**Kick-off: belt-driven rotary vane vacuum pump**

Laboratories and small process plants need a robust pump to evacuate vessels for drying, distillation and filtration. We plan 600 a year, at a works cost below €1,800.

**Performance**
- Swept volume of at least 400 L/min; ultimate pressure of 0.02 mbar or lower at the pump.
- Eight hours a day in rooms at 10 to 30 °C, with the oil below 80 °C.
- It must cope with water vapour. Acids and oxygen are excluded.

**Site**
- Floor space 600 x 800 mm, height 900 mm, without hose and plug. At most 160 kg with oil, lifted by one hook.
- 400 V three-phase supply from a 16 A outlet.
- Cold water, up to 25 °C and 4 bar, and an open drain are at hand through G1/2 fittings. If you use the water, take no more than 3 L/min.
- The vessel's hose has a 10 mm bore; the exhaust duct takes G3/4.

**Safety**
- After a stop or power cut, the vessel keeps its vacuum and receives no oil. The pump must not restart by itself, but must start on command even if oil has filled it.
- Fingers must not reach the drive (ISO 13857). Guards bear a 200 N push.

**Service**
- A site fitter renews the wear parts once a year, within a day, without resetting any running clearance.

**Our shop**
We are a pump builder with machining and plate work. There is no money for press tools or permanent metal moulds, and we have no fitters who can set clearances by hand.

The designer's answer:

## What 400 L/min and 0.02 mbar ask for

I use a catalogue 1.5 kW, 1420 rpm motor. Pulleys of 90 and 260 mm pitch diameter turn the pump at 1420 x 90/260 = 492 rpm. The ideal compression peak is only 100,000 Pa x 0.0082 m³/s / 2.72 = 300 W; the rest is for friction and cold oil. Rated shaft torque is 1500 / (2π x 8.19) = 29 N m.

The first stage has a 140 mm bore, 150 mm long, and a 119.95 mm rotor set 10 mm off centre. Its largest cell measures about 3,350 mm² in section. Two cells a turn give 2 x 3,350 x 150 = 1.0 L, or about 490 L/min.

## Four layout choices

| Question | Chosen | Alternative | Why it loses |
|---|---|---|---|
| Stages | Two, 150 and 40 mm long | One, 150 mm long | It saves 64 mm of length, but leaves atmospheric pressure across the only sealing line |
| Heat | Water round the oil tank | Bare tank in room air | 0.37 m² x 10 W/m²K x 50 K = 185 W, against an estimated 1 kW |
| Access to the pump | Whole unit slides out on an end cover | Lift it through the lid | The castings are 240 mm long; the lid's ledges leave 204 mm |
| Motor | Behind the tank, shafts level | Above the lid | It would have to come off whenever the exhaust flaps are serviced |

## Holding 0.025 mm without a skilled fitter

The rotor nearly touches the top of its bore: 70 - 10 - 59.975 = 0.025 mm. Nobody may set this by hand, so the castings locate on pins. Each joint has one round dowel and, 148 mm away, a diamond pin. The diamond pin holds the height but gives along the line between the holes; two round pins would fight over that distance. Its f7 head can have 0.034 mm of play in an H7 hole, which lets the bore's middle shift by 0.017 mm at each joint. That the gap returns after a service is therefore not shown yet: the play must be summed over all joints, and the head's fit tightened if the gap can't bear it. A jig locates on each finished bore for the last reaming. Each rotor is then ground to suit its stator. The cost is that rotors are matched pieces, not free spares.

Each rotor carries two 42 mm high vanes. They extend 20 mm at most, so 22 mm stays guided. Springs through the shaft push opposite vanes apart. Laminate vanes run on honed iron in oil at 3.6 m/s.

## Oil that seals, and oil that locks

The pump lies in 8.8 L of oil, which stands 51 mm over the stator's deck and covers the three upper exhaust flaps. Fine jets feed both stages; sprung balls close them at rest.

A pump full of oil must still start. A groove in the middle plate and a relief flap therefore give each cell a way out from where it begins to shrink.

For wet work, a ballast knob admits outside air to the second stage. A splash baffle and three discs in the exhaust dome hold back mist.

## The vessel at a power cut

A non-return valve stands above the pump. A solenoid air valve is shut only while the motor has current. At a stop it opens and sends air into the 10 mm bore of the poppet's hub. This pushes the poppet shut with at most π/4 x 10² x 0.1 = 7.9 N, less what escapes through the hub's vent holes, and then vents the stages so that they stop drawing oil. An undervoltage release prevents self-starting.

## Cooling at mains pressure

A 3 mm steel jacket stands 19 mm off the tank. A divider leads the water round the back. At 2 L/min, 1 kW warms it by 7 K. At 4 bar the open G1/2 ways alone would pass far more than the 3 L/min allowed. A bought 2 L/min flow regulator is therefore screwed into the water inlet, at a small extra cost. It is ordered to hold its flow within 15%, so it passes 2 x 1.15 = 2.3 L/min at most.

If someone shuts the outlet, the flat sheet sees 4 bar. The divider isn't welded to the tank, so the sheet would span 258 mm between the closing strips. As a nearly square clamped plate it would see 0.31 x 0.4 x 258² / 3² = 917 MPa, far over the steel's 235 MPa yield. Sixteen welded stays cut the largest pitch to 86 mm and the stress to about 157 MPa by the stayed-plate rule.

## Keeping hands out of the belts

Two A-section belts run in a closed guard. The window's fine mesh leaves 6.8 mm slots, 41 mm from the nearest pulley hub; ISO 13857 asks for 20 mm behind such slots. A sliding shutter closes the motor shaft's slot wherever the motor stands.

Two 25 x 4 mm brackets carry the guard. Alone, under 200 N at its face, they would see 200 x 153 / 133 = 230 MPa even if they shared it equally, before the guard's own weight. A stay from the guard's top to the tank takes the tipping moment.

## Materials and processes at 600 a year

The cost target decides the tank: welded plate needs no large pattern or water-jacket core. Castings are kept for shapes that need them.

| Pieces | Material | Process | What it asks of the shape |
|---|---|---|---|
| Base and motor rails | Mild steel S235 | Sawn channel, drilled, welded | Straight lengths, open weld access |
| Tank, lid, jacket | Mild steel S235 | Laser cutting; jacket bent | Flat blanks, plain bends |
| Stators, plates, drive cover, dome, pump pulley | Cast iron | Sand casting, machining | 1° draft, 3 mm stock on machined faces |
| Rotors, motor pulley | Cast iron | Turning; rotors slotted and ground | Concentric faces |
| Shaft | 42CrMo4 | Turning, hardening, grinding | Runouts for the wheel |
| Vanes | Phenolic laminate | Milling | Constant section |
| Non-return valve bodies | Stainless steel 304 | Turning | Round, bored from the ends |
| Guard sheets | Steel DC01 | Laser, bending, rolling | One thickness per piece |
| Flaps and most gaskets | NBR | Die cutting | Flat outlines |
| Cover gasket | Vulcanised fibre | Die cutting | Flat, firm under the bolts |

Motor, starter, belts, bearings, seals, gauge, vent, drain and air valves, sight glass, flow regulator, locating pins and fasteners are bought.

## Order of assembly

1. Weld base, tank and guard; leak-test tank and jacket; paint.
2. Build the pumping unit on its cover: shaft, first rotor and stator, middle plate, second stage, end plate and its relief flap. Check each gap with a feeler before its stage is closed.
3. Bolt the tank down and slide the unit in on two runners.
4. Fit the three upper flaps, jets and riser from above, then lid, exhaust and inlet stack. Screw the flow regulator into the lower water socket.
5. Fit motor, guard back and hood, pulleys and belts; tension with two jack screws.
6. Wire, close the guard, fill and run in.

## Check against the brief

| Target | Verdict |
|---|---|
| 400 L/min swept | Met: about 490 L/min |
| 0.02 mbar | To be tested; estimate 0.007 mbar with ballast shut |
| 600 x 800 x 900 mm | Met: about 535 x 715 x 806 mm, motor fully back |
| 160 kg with oil | Met: about 137 kg, estimated |
| One hook | Met: thread for an M12 eye bolt, rated 340 kg, over the centre of gravity |
| Oil below 80 °C, rooms at 10 to 30 °C | To be tested over eight hours, with a cold start at 10 °C |
| Water: 4 bar, 3 L/min | Pressure to be tested; flow met: regulated to 2 L/min, 2.3 at most |
| Water vapour | Ballast provided; capacity to be tested |
| Vessel holds vacuum, no oil | To be tested |
| No self-start | Met by the undervoltage release |
| Start when full of oil | To be tested |
| Finger safety | Window met; remaining gaps to be tested with a probe |
| 200 N on guards | To be tested |
| Supply, hose, water and exhaust connections | Met: 16 A inlet, 10 mm hose barb, G1/2, G3/4 |
| Yearly service in a day | Time to be tested; clearances after refitting not shown until the pins' play is summed |
| No press tools, metal moulds or hand-set gaps | Met; the soft sheet needs only steel-rule dies |
| €1,800 | Not costed; plate tank, stock sections and catalogue drive serve it, but parts and hours must be priced at 600 a year before release |

I accept these weak spots:
- The 10 mm hose throttles the speed at the vessel at low pressure.
- The small oil charge needs regular changes, planned every 500 hours.
- About 50 mL of oil may enter the pump at each stop.
- The fourth flap can be reached only with the unit out, and the air valve must come off before the inlet stack unscrews.
- The guard needs a tool to open but has no interlock.
- Welds and some long edges are still dressed by hand.

design.py (build123d, millimetres) builds the pieces and their assembly, and ends with product, the parts list, where each made piece names the folder of its shop programs. Its other words: bodies: what moves as one, the first standing still; joins: how the copies of a body hold; joints: a tree, each at 0 in the pose drawn; after: joints that move first; holds_by: the pair that keeps a setting, or hand, or load; stops: copies that meet at the end of a range; couples: gears, screws, belts and cables; followers: pushed along until they touch; springs: their two ends; cables: drawn only; order: each copy with the way it comes from, and how far; show: about six seconds of the product at work; along: threaded on before the wire is fixed; limbs: a latch, tab or flap that bends as part of its piece; yearly: how many are made in a year; spec: the ratings, loads, sizes and flows of such a product; drives: what moves each axis; tools: tool points with their payload; harnesses: wires and cables with their ends, holds and runs, cut to length; fills: oil, gas, sand, potting or vacuum in a vessel, not drawn; tolerances: datums, sizes and fits that matter, by piece. Part 1 of 6:

FILE: design.py
"""Belt-driven, oil-sealed, two-stage rotary vane vacuum pump with a water jacket, 490 L/min."""

import math

from build123d import *


# Threads: (major diameter, pitch). G threads to ISO 228. Those that hold gas, oil or water are made up with sealant.
# Screws that turn, shake or reach into the tank go in with thread-locking sealant.
G1_8, G1_4, G3_8, G1_2, G3_4, G1 = (9.728, 0.907), (13.157, 1.337), (16.662, 1.337), (20.955, 1.814), (26.441, 1.814), (33.249, 2.309)
M8_FINE, M10_FINE, M12_FINE, M12_GLAND, M20_FINE, M24_FINE, M30_FINE = (8, 1), (10, 1), (12, 1), (12, 1.5), (20, 1.5), (24, 1.5), (30, 1.5)
PITCH = {4: 0.7, 5: 0.8, 6: 1, 8: 1.25, 10: 1.5, 12: 1.75}
CORE = {G1_8: 8.8, G3_8: 15.3, G1_2: 19.1, G3_4: 24.6, G1: 30.9, M8_FINE: 7, M10_FINE: 9, M12_FINE: 11, M24_FINE: 22.5, M30_FINE: 28.5, 4: 3.3, 5: 4.2, 6: 5, 8: 6.8, 10: 8.5, 12: 10.2}  # tap drills
CLEAR = {4: 4.5, 5: 5.5, 6: 6.6, 8: 9, 10: 11}
HEXAGON = {4: (7, 2.8, 3.2), 5: (8, 3.5, 4.7), 6: (10, 4, 5.2), 8: (13, 5.3, 6.8), 10: (16, 6.4, 8.4)}  # across flats, head, nut
WASHER = {5: (5.3, 10, 1), 6: (6.4, 12, 1.6), 8: (8.4, 16, 1.6), 10: (10.5, 20, 2)}  # ISO 7089: bore, outside, thickness
COVER_WASHER = (10.5, 30, 2.5)  # ISO 7093
SMALL_RING, RING_SEAT_D, RING_SEAT_H = (13, 1.5), 16, 1.2  # an O-ring, and the recess that squeezes it by a fifth
CARRIER_RING, RISER_RING, VALVE_RING, BALLAST_RING = (58, 2), (33, 3), (55, 2.5), (18, 1.5)  # O-rings: bore, cord
FILL_RING, SIGHT_RING = (24.2, 29, 2), (27.2, 32, 2)  # DIN 7603: bore, outside, thickness
KEY_W, KEY_H, KEY_SUNK, KEY_ROOM = 8, 7, 4, 3.3  # DIN 6885
LONG_KEY, SHORT_KEY, SET_SCREW_L = 50, 32, 10
DRILL_POINT, REAM_STOCK, REAM_ROOM = 118, 0.2, 1
DRAFT, CAST_STOCK = 1, 3
EDGE_BREAK = 0.3  # of cut edges that a hand meets
GASKET_SHEET = {1: 1.2, 2: 2.5}  # a rubber gasket's thickness as its screws squeeze it, and as it is cut

# Tank
TANK_L, TANK_W, TANK_H, TANK_CORNER = 270, 240, 362, 4
WALL, DRIVE_WALL = 6, 10
INSIDE_L, INSIDE_W = TANK_L - WALL - DRIVE_WALL, TANK_W - 2 * WALL
INSIDE_X = (DRIVE_WALL - WALL) / 2
FOOT_LEG, FOOT_T, FOOT_L, FOOT_HOLE = 40, 5, 38, 26
FOOT_X = (-82, 116)
FOOT_BOLT_Y = TANK_W / 2 + FOOT_HOLE
DRAIN_Z, DRAIN_SOCKET_D, DRAIN_FOOT, DRAIN_SOCKET_L = 97, 34, 42, 42
SIGHT_X, SIGHT_Z, SLEEVE_D, SLEEVE_FOOT, SLEEVE_L = INSIDE_X, 341, 38, 46, 6
SOCKET_LIP, SOCKET_CHAMFER = 1, 1
DRAIN_SPIGOT, SLEEVE_SPIGOT, WATER_SPIGOT = 26, 33, 26  # the holes that they stand in
SOCKET_THREAD, SPIGOT_PLAY = 16, 0.4

# Base
BASE_H, FLANGE, WEB = 75, 40, 5  # parallel flanges without root radii
LEFT_RAIL_X, RIGHT_RAIL_X = -131, 91  # the channels' backs
BASE_FRONT = -162
BASE_BACK = 477
BASE_LEFT, BASE_RIGHT = LEFT_RAIL_X - FLANGE, RIGHT_RAIL_X + FLANGE
CROSS_Y = -BASE_FRONT - FLANGE
LEFT_CORNER, RIGHT_CORNER = 20, 6
ANCHOR_D, ANCHOR_OUT, ANCHOR_Y = 12, 26, (-75, 355)
TOP_Z = BASE_H + TANK_H

# Water jacket
JACKET_OUT, JACKET_T, JACKET_START, JACKET_Z, JACKET_H = 22, 3, -112, 140, 264
JACKET_Y, JACKET_END = TANK_W / 2 + JACKET_OUT, TANK_L / 2 + JACKET_OUT
WATER_INSET, WATER_SOCKET_D, WATER_FOOT, WATER_SOCKET_L = 24, 30, 36, 12
WATER_IN = (JACKET_END - WATER_INSET, JACKET_Z + WATER_INSET)
WATER_OUT = (JACKET_START + WATER_INSET, JACKET_Z + JACKET_H - WATER_INSET)
JACKET_REAR, DIVIDER_GAP, SLEEVE_WAY = -40, 40, SLEEVE_SPIGOT + 2
REGULATOR_AF, REGULATOR_L, REGULATOR_THREAD, REGULATOR_MOUTH, REGULATOR_BORE = 27, 22, 12, 15, 6  # in the water inlet
JACKET_STAY_D, PLUG_WELD_D, JACKET_STAY_RISE = 20, 14, 43  # stays tie the flat jacket to the tank, so that it bears mains pressure
JACKET_STAY_X, JACKET_STAY_Y = (-45, 22, 89), (-70, 0, 70)
JACKET_STAY_Z = [JACKET_Z + JACKET_H / 2 + side * JACKET_STAY_RISE for side in (-1, 1)]
NAME_X, NAME_Z, NAME_L, NAME_H, NAME_T = 27, 249, 97, 63, 0.8
PAD_T, PAD_RIM, RIVET_INSET = 4, 3, 4
RIVET_D, RIVET_L, RIVET_OVER, RIVET_TIP = 2, 4, 2.15, 0.6  # ISO 8746
RIVET_HEAD_D, RIVET_HEAD_H = 3.5, 1.2  # ISO 8746

# Lid
LID_T, LID_GASKET, GASKET_PLAY, LID_CORNER = 8, 2, 0.5, 4
LID_PLAY, LID_HOLE, BALLAST_HOLE = 1.5, 10, 15  # wide, for the welded tank's tolerance
LEDGE_W, LEDGE_T, LEDGE_BEVEL = 25, 10, 3
LID_Z = TOP_Z - LID_T
LEDGE_Z = LID_Z - LID_GASKET - LEDGE_T
LID_BOLT_X, LID_BOLT_Y = 115, 102
LID_BOLTS = [(INSIDE_X + i * LID_BOLT_X, j * LID_BOLT_Y) for i in (-1, 0, 1) for j in (-1, 0, 1) if i or j]
RISER_AT, DOME_AT, FILL_AT = (-58, -50), (33, 0), (66, -60)
LIFT_AT, LIFT_THREAD = (-46, 66), 24  # an M12 eye bolt (DIN 580) here, over the centre of gravity, lifts the set
LIFT_BOSS_D, LIFT_BOSS_L, LIFT_SPIGOT = 36, 36, 32

# Pumping unit. Places across it are (y, z) from the shaft's axis.
SHAFT_Z = 205
BORE, OFFSET, SEAL_GAP, END_PLAY = 140, 10, 0.025, 0.05  # the gap is the least that the play of bearings and rotor can leave
ROTOR_D = BORE - 2 * OFFSET - 2 * SEAL_GAP
STAGE_1, MIDDLE_T, STAGE_2, END_T = 150, 24, 40, 26
STATOR_R, STATOR_TOP, STATOR_CORNER, LUG_R = 84, 85, 8, 12
COVER_GASKET, COVER_T = 1, 19
COVER_R, COVER_TOP, COVER_CORNER, COVER_EDGE = 111, 129, 4, 1.5
HUB_D, HUB_L, HUB_DRAFT = 100, 53, 2
STAGE_1_X = -TANK_L / 2 - COVER_GASKET
MIDDLE_X = STAGE_1_X + STAGE_1
STAGE_2_X = MIDDLE_X + MIDDLE_T
END_X = STAGE_2_X + STAGE_2
REAR_X = END_X + END_T
COVER_X = STAGE_1_X - COVER_T
HUB_X = COVER_X - HUB_L
DECK_Z = SHAFT_Z + STATOR_TOP
COVER_BOLTS = [(0, 114), *[(side * y, z) for y, z in ((97, 114), (97, 8), (67, -86)) for side in (-1, 1)]]
TIE_BOLTS, TIE_THREAD = [(-65, 58), (65, 58), (0, -93)], 22
# Two dowels at each joint fix the sealing gaps and keep the three bearings in line. Their holes are reamed last, all in one jig
# that locates in each casting's finished bore; each rotor is then ground to suit its stator, as measured in the dowelled stack.
# The front dowel is round. The rear one is a diamond pin with its lands up and down: it holds the height, and gives along the holes' distance.
DOWELS, DOWEL_D, DOWEL_L = [(-74, 24), (74, 24)], 6, 16
DOWEL_SEAT, DOWEL_ROOM = DOWEL_L / 2, DOWEL_L / 2 + 1  # its depth in a piece, and that of its hole
DOWEL_POSITION = 0.03  # the zone that the jig's ground bushes hold each hole to
DIAMOND_D, DIAMOND_W, DIAMOND_LAND, DIAMOND_L = DOWEL_D - 0.016, 4, 1, DOWEL_SEAT + 0.5  # the diamond pin's head, f7
DIAMOND_SHANK = DOWEL_D + 0.016  # p6 in H7: a light press fit, which grey iron bears and which keeps the pin from turning
STATOR_SCREWS, STATOR_SCREW_L = [(-71, 41), (71, 41)], 70  # they clamp middle plate and second stator while its bore is still open to a feeler
STATOR_SCREW_SEAT, STATOR_SCREW_SUNK, STATOR_SCREW_THREAD = 11, 7, 16
WALL_DOWELS, WALL_DOWEL_D, WALL_DOWEL_L = [(-99, 60), (99, 60)], 8, 24  # the unit hangs on these while its bolts go in
WALL_DOWEL_ROOM, WALL_DOWEL_HOLE = WALL_DOWEL_L - DRIVE_WALL, 8.5  # wide, so that the overhung unit cannot wedge
FORCING_HOLES = [(48, 114), (40, -102)]  # two of the cover's bolts, screwed in here, push it off its gasket
OPENING_PLAY, OPENING_TOP, OPENING_CORNER, OPENING_NOTCH = 2, 100, 12, 14
RUNNER_D, RUNNER_ANGLE, RUNNER_LEAD = 16, 25, 2  # two bars, level with the opening's edge, carry the unit's tail as it slides
TRANSFER_R, TRANSFER_ANGLE, TRANSFER_W, TRANSFER_DEEP, TRANSFER_HOLE = 81, 35, 12, 14, 11
PORT_R, PORT_D, PORT_DEEP = 76, 20, 20
# Each cell has a way out from where it begins to shrink, so that a pump which has filled with oil still starts.
KIDNEY_R, KIDNEY_START, KIDNEY_W, KIDNEY_DEEP = BORE / 2 - 2, 5, 8, 10  # first stage: a groove in the middle plate
RELIEF_AT, RELIEF_D = (65, -5), 8  # second stage: a port in the end plate, under a flap
INLET_D, EXHAUST_D, EXHAUST_Y = 25, 14, 26
EXHAUST_1, EXHAUST_2 = (55, 110), (STAGE_2 / 2,)  # along each stator
INLET_AT, INLET_DEEP, INLET_THREAD, EXHAUST_DEEP = (RISER_AT[0] - STAGE_1_X, RISER_AT[1]), 68, 18, 38
EYE_AT, COVER_EYE_Y, EYE_THREAD = (138, 8), -16, 15  # M8 eye bolts in deck and cover lift the unit level; the deck's comes out once the tail lies on the runners
OILWAY_D, OILWAY_IN, OILWAY_OUT, OILWAY_PLUG = 5, (89, -OFFSET), (22, -OFFSET), 12
OILWAY_L = COVER_R - OILWAY_OUT[0] + 2
RETURN_IN = (14, 20)  # a second way, from the top of the oil room to the tank, lets out air and warm oil
RETURN_OUT, RETURN_L = (RETURN_IN[0], (STATOR_TOP + OPENING_TOP) / 2), COVER_TOP - RETURN_IN[1] + 2
JET_PORT, JET_WAY_L, JET_D = (30, 52.5), 35, 0.8
JET_AT = (END_X + END_T / 2, JET_PORT[0])
FEED_PORT, FEED_PORT_D, FEED_ALONG, FINE_JET_D = (-40, 66), 5, 48, 0.4  # the first stage's jet gives 23 mL/min at 40 C and 57 at 70 C
FEED_POCKET, FEED_AT = (FEED_ALONG, FEED_PORT[0]), (STAGE_1_X + FEED_ALONG, FEED_PORT[0])
FEED_WAY, FEED_DEEP = [FEED_PORT, (0, FEED_PORT[1]), (6, 14)], 2  # its groove in the cover's face crosses the rotor's rim at the sealing line
JET_AF, JET_HEAD, JET_SOCKET, JET_BORE, JET_BORE_L = 13, 11, 7, 2.5, 13
OIL_STRAINER_AF, OIL_STRAINER_HEX, OIL_STRAINER_L, OIL_STRAINER_THREAD = 12, 4, 18, 5
BALLAST_PORT, BALLAST_PORT_D, BALLAST_WAY_D, BALLAST_WAY_L = (50, 37), 3, 4.5, 50

# Vanes
VANE_T, VANE_H, VANE_PLAY, SLOT_FLOOR = 10, 42, 0.08, 16.5
VANE_1, VANE_2 = STAGE_1 - 0.25, STAGE_2 - 0.15  # the laminate grows more than the iron: at 70 C both keep 0.11 of end play
ROTOR_ROOM_D, ROTOR_ROOM_1, ROTOR_ROOM_2 = 45, 12, 4  # a recess in each end of a rotor passes the oil from under one vane to under the other
SPRING_HOLE, SPRING_POCKET, VANE_SPRING_D, VANE_WIRE = 7, 20, 6, 0.8
PIN_D, PIN_L, PIN_HOLE, PIN_SUNK = 4, 92, 3.98, 10  # too short to prop the vanes apart, should it work loose
SPRINGS_1, SPRINGS_2 = (-50, 0, 50), (-10, 10)
VANE_SPRING_FREE, VANE_COILS = 112, 45
ROTOR_1_X, ROTOR_2_X = STAGE_1_X + STAGE_1 / 2, STAGE_2_X + STAGE_2 / 2
TIP_R = (VANE_T - VANE_PLAY) / 2
ROOT_LEVEL = math.sqrt((BORE / 2 - TIP_R) ** 2 - OFFSET**2) + TIP_R - VANE_H  # axis to a vane's root, with the slot level
ROOT_IN, ROOT_OUT = BORE / 2 - OFFSET - VANE_H, BORE / 2 + OFFSET - VANE_H

# Shaft, bearings and seal
DRIVE_BEARING, REAR_BEARING = (30, 40.2, 62, 16), (20, 28.6, 47, 14)  # 6206, 6204: bore, inner ring, outside, width
SHAFT_D, NOSE_D, COLLAR_D, COLLAR_L = 25, 28, 36, 8
SLIP, JOURNAL_PLAY, NECK_PLAY, CLIP_PLAY, BEARING_GRIP = 0.02, 0.06, 0.08, 0.1, 0.01
CARRIER_D, CARRIER_T, CARRIER_SPIGOT, CARRIER_PCD = 92, 10, 7, 78
OIL_ROOM_D, OIL_ROOM_L = 54, 10
CARRIER_THREAD, CARRIER_GROOVE_D, CARRIER_GROOVE_W = 12, 58.8, 2.6
SEAL_OD, SEAL_W, SEAL_LIP = 47, 7, 2
INNER_SEAL_D, INNER_SEAL_OD, INNER_SEAL_W, INNER_SEAL_CONE = 28, 40, 6, 3.5  # a pressure seal: it bears 1 bar between tank and first stage
INNER_SEAL_SEAT = INNER_SEAL_W + 0.5
DRIVE_SEAT, REAR_SEAT = CARRIER_SPIGOT + DRIVE_BEARING[3], REAR_BEARING[3] + 1.5
CENTRE_D, SHAFT_CHAMFER, UNDERCUT_W, UNDERCUT_DEEP = 5, 1, 2, 0.3
BEARING_X = HUB_X + CARRIER_SPIGOT
COLLAR_X = BEARING_X + DRIVE_BEARING[3]
INNER_SEAL_X = COLLAR_X + OIL_ROOM_L + INNER_SEAL_SEAT  # its back
REAR_BEARING_X = REAR_X - REAR_BEARING[3] - 0.5
BUSH_D, BUSH_GRIP, BUSH_L = 32, 0.05, MIDDLE_T - 0.2
BUSH_BORE = SHAFT_D + 0.04  # it closes by this much as it is pressed in
BUSH_WAY, BUSH_FEED, BUSH_GROOVE_W, BUSH_GROOVE_D = 8, 2, 3, 26.5

# Exhaust flaps
FLAP_W, FLAP_T, SPACER_D, SPACER_H = 32, 3, 8, 2.5
FLAP_BACK, FLAP_ROOT, FLAP_TIP, FLAP_LIFT, KEEPER_T = -14, 6, 42, 15, 2
FLAP_SCREWS, FLAP_THREAD = [(-8, -6), (8, -6)], 10
FLAP_X = [STAGE_1_X + x for x in EXHAUST_1] + [STAGE_2_X + x for x in EXHAUST_2]
RELIEF_FLAP = (RELIEF_AT[0] - EXHAUST_Y, RELIEF_AT[1])
RELIEF_SCREWS = [(RELIEF_FLAP[0] + v, RELIEF_FLAP[1] - u) for u, v in FLAP_SCREWS]

# Belt drive: A section, grooves to ISO 4183
PUMP_PITCH_D, MOTOR_PITCH_D, CENTRES = 260, 90, 355
BELT_PITCH_W, BELT_H, BELT_OVER, BELT_ANGLE = 11, 8, 2.75, 40
GROOVE_ANGLE = {PUMP_PITCH_D: 38, MOTOR_PITCH_D: 34}  # what the belt's flanks close to in the bend
GROOVE_UNDER, GROOVE_STEP, RIM_W = 8.7, 15, 35
BELT_X = -250
PULLEY_HUB_D, PULLEY_HUB_IN, PULLEY_HUB_OUT = 58, 22, 38
PULLEY_GRIP_D, PULLEY_SCREW = 52, -29
SPOKES, SPOKE_BLEND, RIM_UNDER = 6, 3, 17
SPOKE_ROOT, SPOKE_TIP = (22, 14), (17, 11)  # width and thickness
PINION_HUB_D, PINION_HUB_END, PINION_SCREW = 52, 39, 25

# Motor: IEC 60072 frame 90L
MOTOR_H, MOTOR_A, MOTOR_B, MOTOR_C = 90, 140, 125, 56
MOTOR_K, MOTOR_FOOT = 10, 11
MOTOR_D, MOTOR_E, MOTOR_KEY, MOTOR_AC, MOTOR_LB = 24, 50, 40, 174, 283
MOTOR_FRONT, MOTOR_COWL, ARMATURE_D, ARMATURE_L = 24, 70, 76, 94
BOX_W, BOX_AT, BOX_FLOOR, BOX_TOP = 98, 85, 88, 126
BOX_WALL, BOX_LID, BOX_ENTRY = 3, 3, 107
STUD_STEP, STUD_OFF, BOARD_T, LUG_T, EARTH_AT = 20, 16, 12, 0.8, (37, 24)
MOTOR_X, MOTOR_Z = -210, BASE_H + FLANGE
MOTOR_IN, MOTOR_OUT, MOTOR_RAIL_W = 19, 38, 100  # it slides in to fit the belts, and out to take up their stretch (RMA IP-20)
MOTOR_TRAVEL, TRAVEL_MIDDLE = MOTOR_IN + MOTOR_OUT, CENTRES + (MOTOR_OUT - MOTOR_IN) / 2
NUT_BAR_W, NUT_BAR_T, NUT_BAR_L = 16, 10, 150
MOTOR_BOLT_X = (MOTOR_X + MOTOR_C, MOTOR_X + MOTOR_C + MOTOR_B)
MOTOR_BOLT_Y = (CENTRES - MOTOR_A / 2, CENTRES + MOTOR_A / 2)
MOTOR_RAIL_Y = (TRAVEL_MIDDLE - MOTOR_A / 2, BASE_BACK - MOTOR_RAIL_W / 2)
REAR_SLOT = TRAVEL_MIDDLE + MOTOR_A / 2 - MOTOR_RAIL_Y[1]  # behind its rail's middle
MOTOR_AB, MOTOR_SOLE = 168, 40  # over the feet, and one foot's width
MOTOR_RAIL_FRONT = MOTOR_RAIL_Y[0] - MOTOR_RAIL_W / 2

# Belt tension: two screws push the motor's front foot
JACK_INSET, JACK_Z, JACK_L = 28, MOTOR_Z + 6, 90
JACK_X = (MOTOR_BOLT_X[0] + JACK_INSET, MOTOR_BOLT_X[1] - JACK_INSET)
JACK_LUG_W, JACK_LUG_T, JACK_LUG_H, JACK_LUG_OVER = 25, 10, 48, 12

# Starter. Places in it are (y, z) from its middle.
STARTER_Y, STARTER_Z = 215, 270
STARTER_W, STARTER_H, STARTER_D, STARTER_WALL, STARTER_LID = 120, 240, 75, 3, 15
STARTER_CORNER, STARTER_POST, STARTER_SUNK, STARTER_THREAD = 6, 8, 5, 12
STARTER_SCREW, STARTER_ENTRY, STARTER_EARTH, STARTER_MID = (38, 105), (0, -95), (35, -85), 38
STARTER_PLATE_T, STARTER_PLATE_Z, STARTER_STEM, STARTER_BOLT, STARTER_WINDOW = 6, 15, 50, 13, 40
LEAD_ENTRY, LEAD_WINDOW, LEAD_D = (-38, -80), 24, 6  # the air valve's lead
EAR_W, EAR_Z, EAR_LUG_W = 28, 418, 20  # an ear ties the plate's top to the tank
EAR_Y = STARTER_Y - (STARTER_W - EAR_W) / 2
HAT_W, HAT_BACK, HAT_H, HAT_T = 35, 27, 7.5, 1  # top-hat rail, IEC 60715
HAT_L, HAT_AT, HAT_GRIP, HAT_ENTRY = 104, -20, 5.5, 20
BREAKER, BREAKER_POLES = (45, 90, 44, 68), (-14, 0, 14)  # on the rail: width, height, shoulders, front
RELEASE, RELEASE_POLES = (18, 90, 44, 60), (-4, 4)
EARTH_BLOCK, EARTH_POLES = (12, 48, 32, 42), (-3, 3)
END_STOP = (8, 44, 20, 30)
RELEASE_AT = -(BREAKER[0] + RELEASE[0]) / 2
EARTH_BLOCK_AT = (BREAKER[0] + EARTH_BLOCK[0]) / 2
END_STOPS = (RELEASE_AT - (RELEASE[0] + END_STOP[0]) / 2, EARTH_BLOCK_AT + (EARTH_BLOCK[0] + END_STOP[0]) / 2)
SWITCH_SHAFT, SWITCH_SHAFT_L = 8, 18
MAINS_AT, MAINS_BODY, MAINS_BACK, MAINS_PCD = 70, 44, 20, 21.5
MAINS_FLANGE, MAINS_FLANGE_T, MAINS_SQUARE = 66, 4, 52
BUTTON_AT, BUTTON_THREAD, BUTTON_HOLE, BUTTON_DISC_D, BUTTON_DISC_T = -15, (22, 1.5), 22.3, 60, 1
BUTTON_COLLAR, BUTTON_COLLAR_H, BUTTON_NECK, BUTTON_NUT_H = 29.5, 11, 13, 6
BUTTON_D, BUTTON_H, BUTTON_RISE, BUTTON_STEM, BUTTON_TRAVEL = 40, 19, 39, 18, 5
CONTACT_W, CONTACT_L, CONTACT_DEEP, CONTACT_ENTRY = 10, 38, 47, 39
WIRE_HOLE, WIRE_DEEP = 4, 8

# Guard
GUARD_X, GUARD_W, GUARD_T = -332, 111, 1.5
GUARD_Z, GUARD_FRONT, GUARD_BACK = 67, -140, 458
GUARD_NOSE_R, GUARD_NOSE_Z, GUARD_TAIL_R, GUARD_TAIL_Z = 95, 269, 80, 232
GUARD_NOSE, GUARD_TAIL = (GUARD_FRONT + GUARD_NOSE_R, GUARD_NOSE_Z), (GUARD_BACK - GUARD_TAIL_R, GUARD_TAIL_Z)
GUARD_SLOPE = math.degrees(math.atan2(GUARD_NOSE_Z - GUARD_TAIL_Z, GUARD_TAIL[0] - GUARD_NOSE[0]) + math.asin((GUARD_NOSE_R - GUARD_TAIL_R) / math.dist(GUARD_NOSE, GUARD_TAIL)))
WINDOW = [(-76, 142, 8), (382, 142, 8), (382, 244, 25), (-76, 302, 30)]  # y, z, corner radius
MESH_WIRE = 2.5
MESH_Y, MESH_STEP_Y, MESH_UPRIGHTS = -88, 33.5, 15
MESH_Z, MESH_STEP_Z, MESH_ROWS = 144, 38, 4
STRAP_W, STRAP_T, STRAP_DROP, POST_T, GUARD_BOLT_Z = 25, 4, 26, 6, 51
STRAP_Y = (GUARD_FRONT + GUARD_T + STRAP_W / 2, GUARD_BACK - GUARD_T - STRAP_W / 2)
POST_X = BASE_LEFT - POST_T
STAY_X, STAY_ALONG = -115, 175  # the stay's bolt, behind the tank: x, and down the slope from the nose
BACK_T, BACK_INSET, BACK_Z, BACK_BORE, BACK_RELIEF = 2, 4, 62, 40, 12  # the guard's back plate leaves no slot over 4 beside a pulley (ISO 13857)
BACK_PLAY, BACK_STEP_Z = 2, BASE_H + 1  # round brackets and stay; the return passes over the left rail
BACK_END, BACK_BOLT = -149, (-160, 95)  # its return on the motor rail: x; x, z
BACK_HOLE = 7.5  # wide, for the welded base's tolerance
BACK_X = HUB_X - CARRIER_T - BACK_T
TRAY_Y, TRAY_Z, TRAY_LIP = sum(STRAP_Y) / 2, GUARD_Z - GUARD_T, 20  # the guard's floor
SCREEN_WIRE, SCREEN_T, SCREEN_STEP, SCREEN_LAP = 0.8, 1.4, (MESH_STEP_Y, MESH_STEP_Z / 5), 5  # fine mesh behind the window keeps fingers out (ISO 13857)
SCREEN_SIZE = ((MESH_UPRIGHTS - 1) * MESH_STEP_Y, WINDOW[3][1] - WINDOW[0][1])
SCREEN_AT = (MESH_Y + SCREEN_SIZE[0] / 2, MESH_Z + MESH_ROWS / 2 * MESH_STEP_Z)  # in step with the coarse mesh that backs it
HOOD_BORE, HOOD_END, HOOD_BOLT_X, HOOD_BOLT_Z = 57, -190, -202, (110, 305)  # the hood over the motor's shaft, and its flange
SHUTTER_L, SHUTTER_H, SHUTTER_T, SHUTTER_CORNER = 174, 140, 3, 10  # it covers the hood's slot wherever the motor stands
SHUTTER_SCREWS, SHROUD_D, SHROUD_WALL, SHROUD_L = [(0, -60), (0, 60)], 76.1, 2, 11  # the shroud goes over the boss of the motor's end shield

# Inlet stack
RISER_D, RISER_WALL, RISER_THREAD = 33.7, 4, 16
RISER_Z = DECK_Z - RISER_THREAD
GLAND_D, GLAND_T, GLAND_BOSS, GLAND_H = 86, 6, 54, 15
GLAND_PCD, GLAND_SCREWS, GLAND_TURN = 70, 3, 60
GLAND_BORE, GLAND_RING, FLANGE_GASKET, RISER_HOLE = 34.5, 7, 1, 36
VALVE_Z, VALVE_D, VALVE_NECK, VALVE_NECK_H = 496, 86, 40, 24
VALVE_FLANGE, VALVE_PCD, VALVE_SCREWS, VALVE_TURN = 13, 72, 3, 80
SEAM_Z = VALVE_Z + VALVE_NECK_H + VALVE_FLANGE
VALVE_H = 78
VALVE_OUTLINE = [(VALVE_D / 2, 25), (30, 36), (30, 52), (21, 58), (21, 71), (23.5, 71), (23.5, VALVE_H - 1), (22.5, VALVE_H)]
VALVE_ROOM, VALVE_SOCKET, VALVE_THREAD = 50, 19, 10
SEAT_D, SEAT_MOUTH, SEAT_H, SEAT_L, SEAT_LAND, SEAT_LIP = 22, 28, 37, 21, 1, 1
SEAT_AF, SEAT_HEX, SEAT_THREAD, SEAT_GAP = 32, 5, 10, 1
SEAT_SHOULDER = SEAT_LIP + SEAT_HEX
VALVE_ROOM_H, TRAP_TOP = SEAT_H + SEAT_SHOULDER + SEAT_GAP, 63
STRAINER_D, STRAINER_T, STRAINER_H = 28, 1, SEAT_H + SEAT_L
STRAINER_HOLE, STRAINER_STEP, STRAINER_RINGS = 1.5, 2.5, 4  # its holes have twice the area of the barb's bore
SPIDER_UP, SPIDER_DOWN, SPIDER_HOLE, SPIDER_PCD, SPIDER_HOLES = 3, 12, 7, 22, 6
VALVE_GROOVE_IN, VALVE_GROOVE_OUT, VALVE_GROOVE_H, GLAND_GROOVE_D, GLAND_GROOVE_W = 54.4, 61, 2, 38.5, 4
POPPET_D, POPPET_T, FACING_T, POPPET_HUB, POPPET_HUB_L = 34, 1, 1, 12, 22
POPPET_BORE, POPPET_BORE_L, POPPET_PLAY, POPPET_PORT, POPPET_PORT_H = 10, 21, 0.1, 1.2, 19.5  # the hub is an air cylinder, and the hollow pin its piston
POPPET_PIN_SEAT, POPPET_PIN_GRIP, POPPET_PIN_SUNK, POPPET_PIN_ROOM, POPPET_PIN_BORE = 8, 0.04, 7, 8, 3
POPPET_SPRING_D, POPPET_WIRE, POPPET_SPRING_FREE, POPPET_SPRING_L, POPPET_COILS = 5, 0.3, 19.2, 17, 26
POPPET_LIFT, POPPET_DROP, POPPET_SPRING_HOLE = 1, 4, 5.5
FACING_H = SEAT_H - POPPET_LIFT - FACING_T
POPPET_H = FACING_H - POPPET_T - POPPET_HUB_L
POPPET_SPRING_H = POPPET_H + POPPET_BORE_L - POPPET_SPRING_L
POPPET_PIN_L = POPPET_H + POPPET_BORE_L - POPPET_DROP - SPIDER_UP
NIPPLE_HEX, NIPPLE_THREAD, NIPPLE_SOCKET = 9, 10, 12
CROSS_ARM, CROSS_D, CROSS_BLEND = 31, 25, 4
CROSS_Z = SEAM_Z + VALVE_H + NIPPLE_HEX + CROSS_ARM
BARB_D, BARB_ROOT, BARB_BORE = 11.5, 10, 8
BARB_AF, BARB_HEX, BARB_L = 19, 10, 38
BARBS, BARB_STEP, BARB_CONE, BARB_GAP = 5, 6.5, 2.5, 1.5
VENT_MOUTH, VENT_TAIL, VENT_RINGS = 22, 29, (-11.5, -7)  # from the stem
VENT_D, VENT_AF, VENT_NECK, VENT_NECK_H = 20, 18, 12, 18
VENT_BALL, VENT_BORE, VENT_STEM, VENT_GAP = 14, 8, 6, 4
LEVER_W, LEVER_T, LEVER_L, LEVER_RISE, LEVER_SKIN = 13, 2, 49, 18, 1
VENT_X = RISER_AT[0] - CROSS_ARM - NIPPLE_HEX - VENT_GAP - VENT_TAIL
GAUGE_D, GAUGE_FRONT, GAUGE_BACK = 107, 16, 14
GAUGE_C, GAUGE_SQUARE, GAUGE_GAP, GAUGE_SWEEP = 66, 18, 4, 270
DIAL_SCREWS, DIAL_SCREW_D = [(-5, -16), (5, -16)], 3.6
GAUGE_Z = CROSS_Z + CROSS_ARM + GAUGE_GAP + GAUGE_C

# Air valve: shut only while the motor has current. At any stop its air drives the poppet onto its seat, and then fills the stages
AIR_ANGLE, AIR_WAY_D, AIR_SOCKET = 60, 4, 7
AIR_WAY_L = (VALVE_D - AIR_WAY_D) / 2
AIR_AF, AIR_HEX, AIR_THREAD, AIR_GAP = 17, 20, 7, 1
AIR_ORIFICE, AIR_SEAT, AIR_STROKE, AIR_INLET_D, AIR_FILTER_AT = 2, 12, 1.5, 3, 13
AIR_CORE_D, AIR_PLUNGER_D, AIR_PLUNGER_L, AIR_FILTER_D, AIR_FILTER_L = 9, 7, 22, 9, 8
AIR_COIL_W, AIR_COIL_H, AIR_COIL_L, AIR_NUT_D, AIR_NUT_H = 22, 38, 30, 14, 6
AIR_LEAD_AT, AIR_LEAD_BOSS, AIR_LEAD_OUT = -19, 11, AIR_HEX + AIR_COIL_L + 8

# Exhaust
DOME_D, DOME_WALL, DOME_SHOULDER, DOME_H = 70, 5, 103, 128
DOME_FLANGE_D, DOME_FLANGE_T, DOME_ROOT = 100, 7, 3
DOME_PCD, DOME_SCREWS, DOME_TURN = 86, 4, 10
CAP_D, CAP_H = 42, 28
NECK_H, NECK_BORE, CAP_THREAD, CAP_ROOM = 12, 24, 14, 18
BAFFLE_L, BAFFLE_W, BAFFLE_FOOT, BAFFLE_DROP, BAFFLE_T = 100, 70, 15, 30, 1.5
OUTLET_D = 50
MIST_D, MIST_STEP, MIST_DISCS, MIST_ROD, MIST_ROD_UNDER = 56, 25, 3, 130, 7
MIST_HOLE, MIST_HOLE_R, MIST_HOLE_TURN = 10, 18, 45

# Gas ballast
BALLAST_AT = (END_X + END_T / 2, BALLAST_PORT[0])
BALLAST_BORE, BALLAST_THREAD, BALLAST_H = 6, 10, 38
BALLAST_SEAT, BALLAST_TIP, BALLAST_TIP_D, BALLAST_KNOB = 15, 2, 5.5, 20
KNOB_COLLAR, KNOB_LIFT, STOP_PIN_D, STOP_PIN_L, STOP_PIN_WALL, STOP_PIN_R = 2.5, 2, 2.5, 12, 0.5, 2.1
STOP_PIN_H = BALLAST_SEAT + BALLAST_TIP + KNOB_COLLAR + KNOB_LIFT + STOP_PIN_D / 2
BALLAST_AF, BALLAST_SOCKET, BALLAST_AIR, KNOB_THREAD = 24, 9, 3, 13
BALLAST_RING_SEAT = BALLAST_RING[0] + 2 * BALLAST_RING[1]
AIR_INLET_H = BALLAST_SEAT + 2.5
TUBE_OUT, TUBE_AF, TUBE_FLAT_L, TUBE_FLAT_R, TUBE_FLAT_H = 8, 10, 10, 4, 120
BALL_D, BALL_POCKET, BALL_LIFT, BALL_SEAT_D = 8, 27, 2, 7.4
BALL_SEAT_APEX = BALL_SEAT_D / 2 / math.tan(math.radians(30))  # a 60 degree cone
BALL_Z = DECK_Z - BALLAST_THREAD + BALL_SEAT_APEX - BALL_D

# Drain valve
DRAIN_L, DRAIN_AF, DRAIN_BORE = 56, 28, 13
DRAIN_NECK, DRAIN_NECK_H, DRAIN_STEM = 35, 41, 7
DRAIN_GAP, DRAIN_THREAD = 9, 12
DRAIN_Y = -(TANK_W / 2 + DRAIN_SOCKET_L + DRAIN_GAP + DRAIN_L / 2)
GATE_W, GATE_T, GATE_TOP, GATE_LIFT, GATE_PITCH = 17, 10, 24, 15, 2.5
WHEEL_D, WHEEL_Z, WHEEL_H, WHEEL_HUB_H, WHEEL_SQUARE = 61, 95, 12, 6, 5.2
WHEEL_RIM, WHEEL_SCALLOPS, WHEEL_SPOKES = 11, 8, 5

UP, UNDER = (Align.CENTER, Align.CENTER, Align.MIN), (Align.CENTER, Align.CENTER, Align.MAX)
TO_RIGHT, TO_LEFT, TO_FRONT, TO_BACK, UPSIDE_DOWN = Plane.YZ.location, Rot(0, -90, 0), Rot(90, 0, 0), Rot(-90, 0, 0), Rot(180, 0, 0)


# ---------------------------------------------------------------- features


def polar(r, angle, centre=(0, 0)):
    return (centre[0] + r * math.cos(math.radians(angle)), centre[1] + r * math.sin(math.radians(angle)))


def bolt_circle(pcd, count, start, centre=(0, 0)):
    return [polar(pcd / 2, start + 360 * k / count, centre) for k in range(count)]


def corners(u, v):
    return [(i * u, j * v) for i in (-1, 1) for j in (-1, 1)]


def outline(points, plane=Plane.XY):
    """A closed outline; a third number rounds that corner."""
    with BuildSketch(plane) as sketch:
        with BuildLine():
            Polyline(*[p[:2] for p in points], close=True)
        make_face()
        for u, v, r in (p for p in points if len(p) == 3):
            fillet(sketch.vertices().sort_by_distance((u, v, 0))[0], r)
    return sketch.sketch


def half_section(*points):
    """(radius, z) corners of a turned piece."""
    return outline(points, Plane.XZ)


def strip(points, t, r, plane):
    """The edge of a bent sheet, from its middle line, thickness and inside radius."""
    with BuildSketch(plane) as sketch:
        with BuildLine() as middle:
            FilletPolyline(*points, radius=r + t / 2)
        trace(middle.edges(), t)
    return sketch.sketch


def face_up(z):
    return Plane.XY.offset(z)


def drill(plane, places, d, depth):
    """Holes into the face at plane; a negative depth goes in from underneath."""
    with Locations(plane), Locations(*places):
        Cylinder(d / 2, abs(depth), align=UNDER if depth > 0 else UP, mode=Mode.SUBTRACT)


def blind(plane, places, d, depth):
    """Holes that end in the drill's point."""
    tip = depth + math.copysign(d / 2 / math.tan(math.radians(DRILL_POINT / 2)), depth)
    hole = revolve(half_section((0, 0), (d / 2, 0), (d / 2, -depth), (0, -tip)), Axis.Z, mode=Mode.PRIVATE)
    with Locations(plane), Locations(*places):
        add(hole, mode=Mode.SUBTRACT)


def thread_of(size):
    """(major diameter, pitch); a plain number is a coarse metric thread."""
    return size if isinstance(size, tuple) else (size, PITCH[size])


def tap(plane, places, size, depth):
    """Blind tapped holes, drilled three pitches deeper."""
    d, pitch = thread_of(size)
    drill(plane, places, d, depth)
    blind(plane, places, CORE[size], depth + math.copysign(3 * pitch, depth))


def ream(plane, places, d, depth):
    """Blind reamed holes, drilled a little deeper."""
    drill(plane, places, d, depth)
    blind(plane, places, d - REAM_STOCK, depth + math.copysign(REAM_ROOM, depth))


def relief(size):
    """Diameter and width of the groove that a male thread runs out into."""
    d, pitch = thread_of(size)
    return round(d - 1.4 * pitch, 1), math.ceil(1.6 * pitch)


def stud(size, tip, shoulder):
    """Corners of a male thread, from its chamfered tip over the relief to the shoulder."""
    r, (neck, width), way = thread_of(size)[0] / 2, relief(size), math.copysign(1, shoulder - tip)
    return [(neck / 2, tip), (r, tip + way * (r - neck / 2)), (r, shoulder - way * width), (neck / 2, shoulder - way * width), (neck / 2, shoulder)]


def lead_in(d, mouth, way, size=0.5):
    """Corners of a bore's chamfered mouth, from the face inward."""
    return [(d / 2 + size, mouth), (d / 2, mouth + way * size)]


def sides_of(part):
    return part.faces().filter_by(lambda face: abs(face.normal_at().Z) < 0.5)


def rim_of(part, d, z):
    return [e for e in part.edges().filter_by(GeomType.CIRCLE) if abs(e.radius - d / 2) < 0.001 and abs(e.arc_center.Z - z) < 0.001]


def hexagon_corner(af, z, inward):
    """The 30 degree cone that takes a hexagon's corners off at one face."""
    return [(0.48 * af, z), (0.6 * af, z + inward * 0.07 * af)]


def hexagon(af, z, h):
    with BuildPart() as part:
        with BuildSketch(face_up(z)):
            RegularPolygon(af / 2, 6, major_radius=False)
        extrude(amount=h)
        revolve(half_section((0, z), *hexagon_corner(af, z, 1), *hexagon_corner(af, z + h, -1)[::-1], (0, z + h)), Axis.Z, mode=Mode.INTERSECT)
    return part.part


def channel(plane, width=BASE_H):
    """Channel with 40 flanges, its back on the plane's second axis."""
    return outline([(0, 0), (FLANGE, 0), (FLANGE, WEB), (WEB, WEB), (WEB, width - WEB), (FLANGE, width - WEB), (FLANGE, width), (0, width)], plane)


def lean(height):
    """What draft takes off a cast wall of that height."""
    return height * math.tan(math.radians(DRAFT))


def shield(r, top, corner, lug=0, inward=0):
    """Round below about the stator's bore, square above, with a lug for the lowest tie bolt; the sides lean inward."""
    shoulder = r - inward
    with BuildSketch() as sketch:
        with BuildLine():
            Polyline((r, -OFFSET), (shoulder, top), (-shoulder, top), (-r, -OFFSET))
            ThreePointArc((-r, -OFFSET), (0, -OFFSET - r), (r, -OFFSET))
        make_face()
        fillet(sketch.vertices().group_by(Axis.Y)[-1], corner)
        if lug:
            with Locations(TIE_BOLTS[-1]):
                Circle(lug)
            fillet([v for v in sketch.vertices() if v.Y < -r and abs(math.hypot(v.X, v.Y + OFFSET) - r) < 0.001], 6)
    return sketch.sketch


def stator_outline():
    """Stators and plates as cast, before the deck is milled."""
    top = STATOR_TOP + CAST_STOCK
    return shield(STATOR_R, top, STATOR_CORNER, LUG_R, lean(top + OFFSET))


def opening():
    """What the pumping unit passes through, with a notch for the oilway."""
    with BuildSketch() as sketch:
        add(shield(STATOR_R + OPENING_PLAY, OPENING_TOP, OPENING_CORNER, LUG_R + OPENING_PLAY))
        with Locations((OILWAY_IN[0] - OPENING_PLAY, OILWAY_IN[1])):
            Circle(OPENING_NOTCH / 2)
        fillet(sketch.vertices().filter_by_position(Axis.X, STATOR_R + OPENING_PLAY - 1, STATOR_R + OPENING_PLAY + 1).sort_by_distance(OILWAY_IN)[:2], 1)
    return sketch.sketch


def keyway(d):
    with BuildSketch() as sketch:
        Rectangle(KEY_W, d / 2 + KEY_ROOM, align=(Align.CENTER, Align.MIN))
    return sketch.sketch


def vee(pitch_d, z, under, over, angle):
    """The section of an A belt or its groove, from under the pitch line to over it."""
    half = lambda h: BELT_PITCH_W / 2 + h * math.tan(math.radians(angle / 2))
    r = pitch_d / 2
    return [(r - under, z - half(-under)), (r + over, z - half(over)), (r + over, z + half(over)), (r - under, z + half(-under))]


DECK = Plane((0, STATOR_TOP, 0), (0, 0, 1), (0, 1, 0))  # a stator's top: (along the shaft, y)
OILWAY_EDGE = Plane((COVER_R, OILWAY_IN[1], -COVER_T / 2), (0, 1, 0), (1, 0, 0))
RETURN_EDGE = Plane((RETURN_IN[0], COVER_TOP, -COVER_T / 2), (1, 0, 0), (0, 1, 0))
COVER_EYE = Plane((COVER_EYE_Y, COVER_TOP, -COVER_T / 2), (1, 0, 0), (0, 1, 0))
AIR_PORT = Plane((*polar(VALVE_D / 2, AIR_ANGLE), -VALVE_FLANGE / 2), (*polar(1, AIR_ANGLE + 90), 0), (*polar(1, AIR_ANGLE), 0))  # on the check valve's rim


# ---------------------------------------------------------------- base

RAIL_FEET = [(FOOT_X[1] - RIGHT_RAIL_X, s * FOOT_BOLT_Y) for s in (-1, 1)]
RAIL_STARTER = [(STARTER_Y + s * STARTER_BOLT, BASE_H / 2) for s in (-1, 1)]
NUT_BAR_HOLES = [(s * MOTOR_B / 2, 0) for s in (-1, 1)]
RAIL_GUARD = [(BACK_BOLT[0], BACK_BOLT[1] - MOTOR_Z)]


def anchors(side):
    return [(side * ANCHOR_OUT, y) for y in ANCHOR_Y]


def cross_foot(side):
    return [(FOOT_X[0], side * (FOOT_BOLT_Y - CROSS_Y))]


def motor_slot():
    """The motor slides here to tension the belts."""
    with BuildSketch() as sketch:
        SlotCenterToCenter(MOTOR_TRAVEL, CLEAR[8], rotation=90)
    return sketch.sketch


def make_rail(side, corner):
    with BuildPart() as rail:
        extrude(channel(Plane((0, BASE_FRONT, 0), (side, 0, 0), (0, -side, 0))), BASE_BACK - BASE_FRONT, dir=(0, 1, 0))
        fillet(rail.edges().filter_by(Axis.Z).group_by(Axis.Y)[0].group_by(Axis.X)[-(side > 0)], corner)
        drill(face_up(WEB), anchors(side), ANCHOR_D, WEB)
    return rail.part


def make_left_rail():
    return make_rail(-1, LEFT_CORNER)


def make_right_rail():
    with BuildPart() as rail:
        add(make_rail(1, RIGHT_CORNER))
        drill(face_up(BASE_H), RAIL_FEET, CLEAR[8], WEB)
        drill(Plane.YZ, RAIL_STARTER, CLEAR[8], -WEB)
    return rail.part


def make_cross_member(side):
    with BuildPart() as member:
        extrude(channel(Plane((LEFT_RAIL_X, 0, 0), (0, side, 0), (side, 0, 0))), RIGHT_RAIL_X - LEFT_RAIL_X, dir=(1, 0, 0))
        drill(face_up(BASE_H), cross_foot(side), CLEAR[8], WEB)
    return member.part


def make_front_cross_member():
    return make_cross_member(-1)


def make_rear_cross_member():
    return make_cross_member(1)


def make_motor_rail(slot):
    with BuildPart() as rail:
        extrude(channel(Plane((BASE_LEFT, -MOTOR_RAIL_W / 2, 0), (0, 0, -1), (1, 0, 0)), MOTOR_RAIL_W), BASE_RIGHT - BASE_LEFT, dir=(1, 0, 0))
        with BuildSketch():
            with Locations(*[(x, slot) for x in MOTOR_BOLT_X]):
                add(motor_slot())
        extrude(amount=-WEB, mode=Mode.SUBTRACT)
    return rail.part


def make_rear_motor_rail():
    return make_motor_rail(REAR_SLOT)


def make_front_motor_rail():
    with BuildPart() as rail:
        add(make_motor_rail(0))
        drill(Plane.XZ.offset(MOTOR_RAIL_W / 2), RAIL_GUARD, CLEAR[6], WEB)
    return rail.part


def make_motor_nut_bar():  # slides under the motor rail's slots
    with BuildPart() as bar:
        Box(NUT_BAR_L, NUT_BAR_W, NUT_BAR_T, align=UNDER)
        drill(Plane.XY, NUT_BAR_HOLES, 8, NUT_BAR_T)
    return bar.part


def make_jack_lug():
    with BuildPart() as lug:
        with Locations((0, JACK_LUG_OVER)):
            Box(JACK_LUG_W, JACK_LUG_H, JACK_LUG_T, align=(Align.CENTER, Align.MAX, Align.MIN))
        drill(face_up(JACK_LUG_T), [(0, 0)], 8, JACK_LUG_T)
    return lug.part


def make_guard_post():
    with BuildPart() as post:
        with Locations((0, BASE_H)):
            Box(STRAP_W, BASE_H - 2, POST_T, align=(Align.CENTER, Align.MAX, Align.MIN))
        drill(face_up(POST_T), [(0, GUARD_BOLT_Z)], 6, POST_T)
    return post.part


# ---------------------------------------------------------------- tank and jacket

DRAIN_HOLE, SIGHT_HOLE = (0, DRAIN_Z - BASE_H), (SIGHT_X, SIGHT_Z - BASE_H)
LONG_LEDGE_HOLES = [(i * LID_BOLT_X, LID_BOLT_Y - (INSIDE_W - LEDGE_W) / 2) for i in (-1, 0, 1)]
SHORT_LEDGE_HOLES = [(LID_BOLT_X - (INSIDE_L - LEDGE_W) / 2, 0)]

FRONT_PLUGS, END_PLUGS, BACK_PLUGS = ([(u, z - BASE_H) for u in along for z in JACKET_STAY_Z] for along in (JACKET_STAY_X, JACKET_STAY_Y, [-x for x in JACKET_STAY_X if x > JACKET_REAR]))
RUNNERS = [polar(STATOR_R + OPENING_PLAY + RUNNER_D / 2, side * RUNNER_ANGLE - 90, (0, -OFFSET)) for side in (-1, 1)]


def make_tank_floor():
    with BuildPart() as floor:
        Box(INSIDE_L, INSIDE_W, WALL, align=UP)
    return floor.part


def make_long_wall(plugs):
    """Its rounded ends are the tank's corners."""
    with BuildPart() as wall:
        Box(TANK_L, TANK_H, WALL, align=(Align.CENTER, Align.MIN, Align.MIN))
        fillet(wall.edges().filter_by(Axis.Y).group_by(Axis.Z)[-1], TANK_CORNER)
        drill(face_up(WALL), plugs, PLUG_WELD_D, WALL)  # welded shut onto the jacket's stays
    return wall.part


def make_back_wall():
    return make_long_wall(BACK_PLUGS)


def make_front_wall():
    with BuildPart() as wall:
        add(make_long_wall(FRONT_PLUGS))
        drill(face_up(WALL), [DRAIN_HOLE], DRAIN_SPIGOT, WALL)
        drill(face_up(WALL), [SIGHT_HOLE], SLEEVE_SPIGOT, WALL)
    return wall.part


def make_end_wall():
    with BuildPart() as wall:
        Box(INSIDE_W, TANK_H, WALL, align=(Align.CENTER, Align.MIN, Align.MIN))
        drill(face_up(WALL), END_PLUGS, PLUG_WELD_D, WALL)
    return wall.part


def make_drive_wall():  # its outer face is milled flat in the welded tank
    with BuildPart() as wall:
        with Locations((0, BASE_H - SHAFT_Z)):
            Box(INSIDE_W, TANK_H, DRIVE_WALL, align=(Align.CENTER, Align.MIN, Align.MIN))
        extrude(opening(), DRIVE_WALL, dir=(0, 0, 1), mode=Mode.SUBTRACT)
        drill(face_up(DRIVE_WALL), COVER_BOLTS, 10, DRIVE_WALL)  # the bolts go in with thread sealant
        drill(face_up(DRIVE_WALL), WALL_DOWELS, WALL_DOWEL_D, DRIVE_WALL)
    return wall.part


def make_runner():
    with BuildPart() as runner:
        Cylinder(RUNNER_D / 2, INSIDE_L, align=UP)
        chamfer(rim_of(runner, RUNNER_D, 0), RUNNER_LEAD)
    return runner.part


def make_long_ledge():  # bevelled at the walls, for a seal weld that is dressed flush under the gasket
    with BuildPart() as ledge:
        Box(INSIDE_L, LEDGE_W, LEDGE_T, align=UP)
        chamfer(ledge.edges().group_by(Axis.Z)[-1].sort_by(Axis.Y)[1:], LEDGE_BEVEL)
        drill(face_up(LEDGE_T), LONG_LEDGE_HOLES, 8, LEDGE_T)
    return ledge.part


def make_short_ledge():
    with BuildPart() as ledge:
        Box(LEDGE_W, INSIDE_W - 2 * LEDGE_W, LEDGE_T, align=UP)
        chamfer(ledge.edges().group_by(Axis.Z)[-1].sort_by(Axis.X)[-1], LEDGE_BEVEL)
        drill(face_up(LEDGE_T), SHORT_LEDGE_HOLES, 8, LEDGE_T)
    return ledge.part


def make_tank_foot():
    with BuildPart() as foot:
        extrude(outline([(0, 0), (FOOT_LEG, 0), (FOOT_LEG, FOOT_T), (FOOT_T, FOOT_T), (FOOT_T, FOOT_LEG), (0, FOOT_LEG)], Plane.YZ), FOOT_L / 2, both=True)
        drill(face_up(FOOT_T), [(0, FOOT_HOLE)], CLEAR[8], FOOT_T)
    return foot.part


def jacket_line():  # the rear leg is the shorter, so that it clears the brake's ram
    start, rear, end, y = JACKET_START + JACKET_T / 2, JACKET_REAR + JACKET_T / 2, JACKET_END - JACKET_T / 2, JACKET_Y - JACKET_T / 2
    return [(start, -TANK_W / 2), (start, -y), (end, -y), (end, y), (rear, y), (rear, TANK_W / 2)]


def make_water_jacket():
    front = Plane.XZ.offset(JACKET_Y)
    with BuildPart() as jacket:
        extrude(strip(jacket_line(), JACKET_T, JACKET_T, Plane.XY), JACKET_H, dir=(0, 0, 1))
        drill(front, [(x, z - JACKET_Z) for x, z in (WATER_IN, WATER_OUT)], WATER_SPIGOT, JACKET_T)
        drill(front, [(SIGHT_X, SIGHT_Z - JACKET_Z)], SLEEVE_WAY, JACKET_T)
    return jacket.part


def make_jacket_strip(gap):
    """Fills the room between tank and jacket, and stops short of the rear end by gap."""
    start, rear, end, y = JACKET_START + JACKET_T, JACKET_REAR + JACKET_T + gap, JACKET_END - JACKET_T, JACKET_Y - JACKET_T
    with BuildPart() as plate:
        extrude(outline([(start, -TANK_W / 2), (start, -y, JACKET_T), (end, -y, JACKET_T), (end, y, JACKET_T), (rear, y, JACKET_T), (rear, TANK_W / 2),
                         (TANK_L / 2, TANK_W / 2), (TANK_L / 2, -TANK_W / 2)]), JACKET_T, dir=(0, 0, 1))
    return plate.part


def make_jacket_closer():
    return make_jacket_strip(0)


def make_jacket_divider():  # leads the water round the back
    return make_jacket_strip(DIVIDER_GAP)


def make_jacket_stay():  # welded into the jacket, and plug-welded from inside the tank
    with BuildPart() as stay:
        Cylinder(JACKET_STAY_D / 2, JACKET_OUT - JACKET_T, align=UP)
    return stay.part


def make_socket(d, foot, length, hole, sunk, thread):
    """A boss whose flared foot is welded to a plate; its spigot is sunk in the hole behind."""
    r, spigot, top = d / 2, (hole - SPIGOT_PLAY) / 2, face_up(length)
    with BuildPart() as socket:
        revolve(half_section((0, -sunk), (spigot - 0.5, -sunk), (spigot, 0.5 - sunk), (spigot, 0), (foot / 2, 0), (foot / 2, SOCKET_LIP),
                             (r, SOCKET_LIP, (foot - d - SOCKET_LIP) / 2), (r, length - SOCKET_CHAMFER), (r - SOCKET_CHAMFER, length), (0, length)), Axis.Z)
        drill(top, [(0, 0)], CORE[thread], length + sunk)
        drill(top, [(0, 0)], thread[0], SOCKET_THREAD)
    return socket.part


def make_water_socket():  # G1/2
    return make_socket(WATER_SOCKET_D, WATER_FOOT, WATER_SOCKET_L, WATER_SPIGOT, JACKET_T, G1_2)


def make_drain_socket():  # G1/2
    return make_socket(DRAIN_SOCKET_D, DRAIN_FOOT, DRAIN_SOCKET_L, DRAIN_SPIGOT, WALL, G1_2)


def make_sight_sleeve():  # G3/4; carries the oil through the jacket
    return make_socket(SLEEVE_D, SLEEVE_FOOT, SLEEVE_L, SLEEVE_SPIGOT, JACKET_OUT + WALL, G3_4)


RIVETS = corners(NAME_L / 2 - RIVET_INSET, NAME_H / 2 - RIVET_INSET)
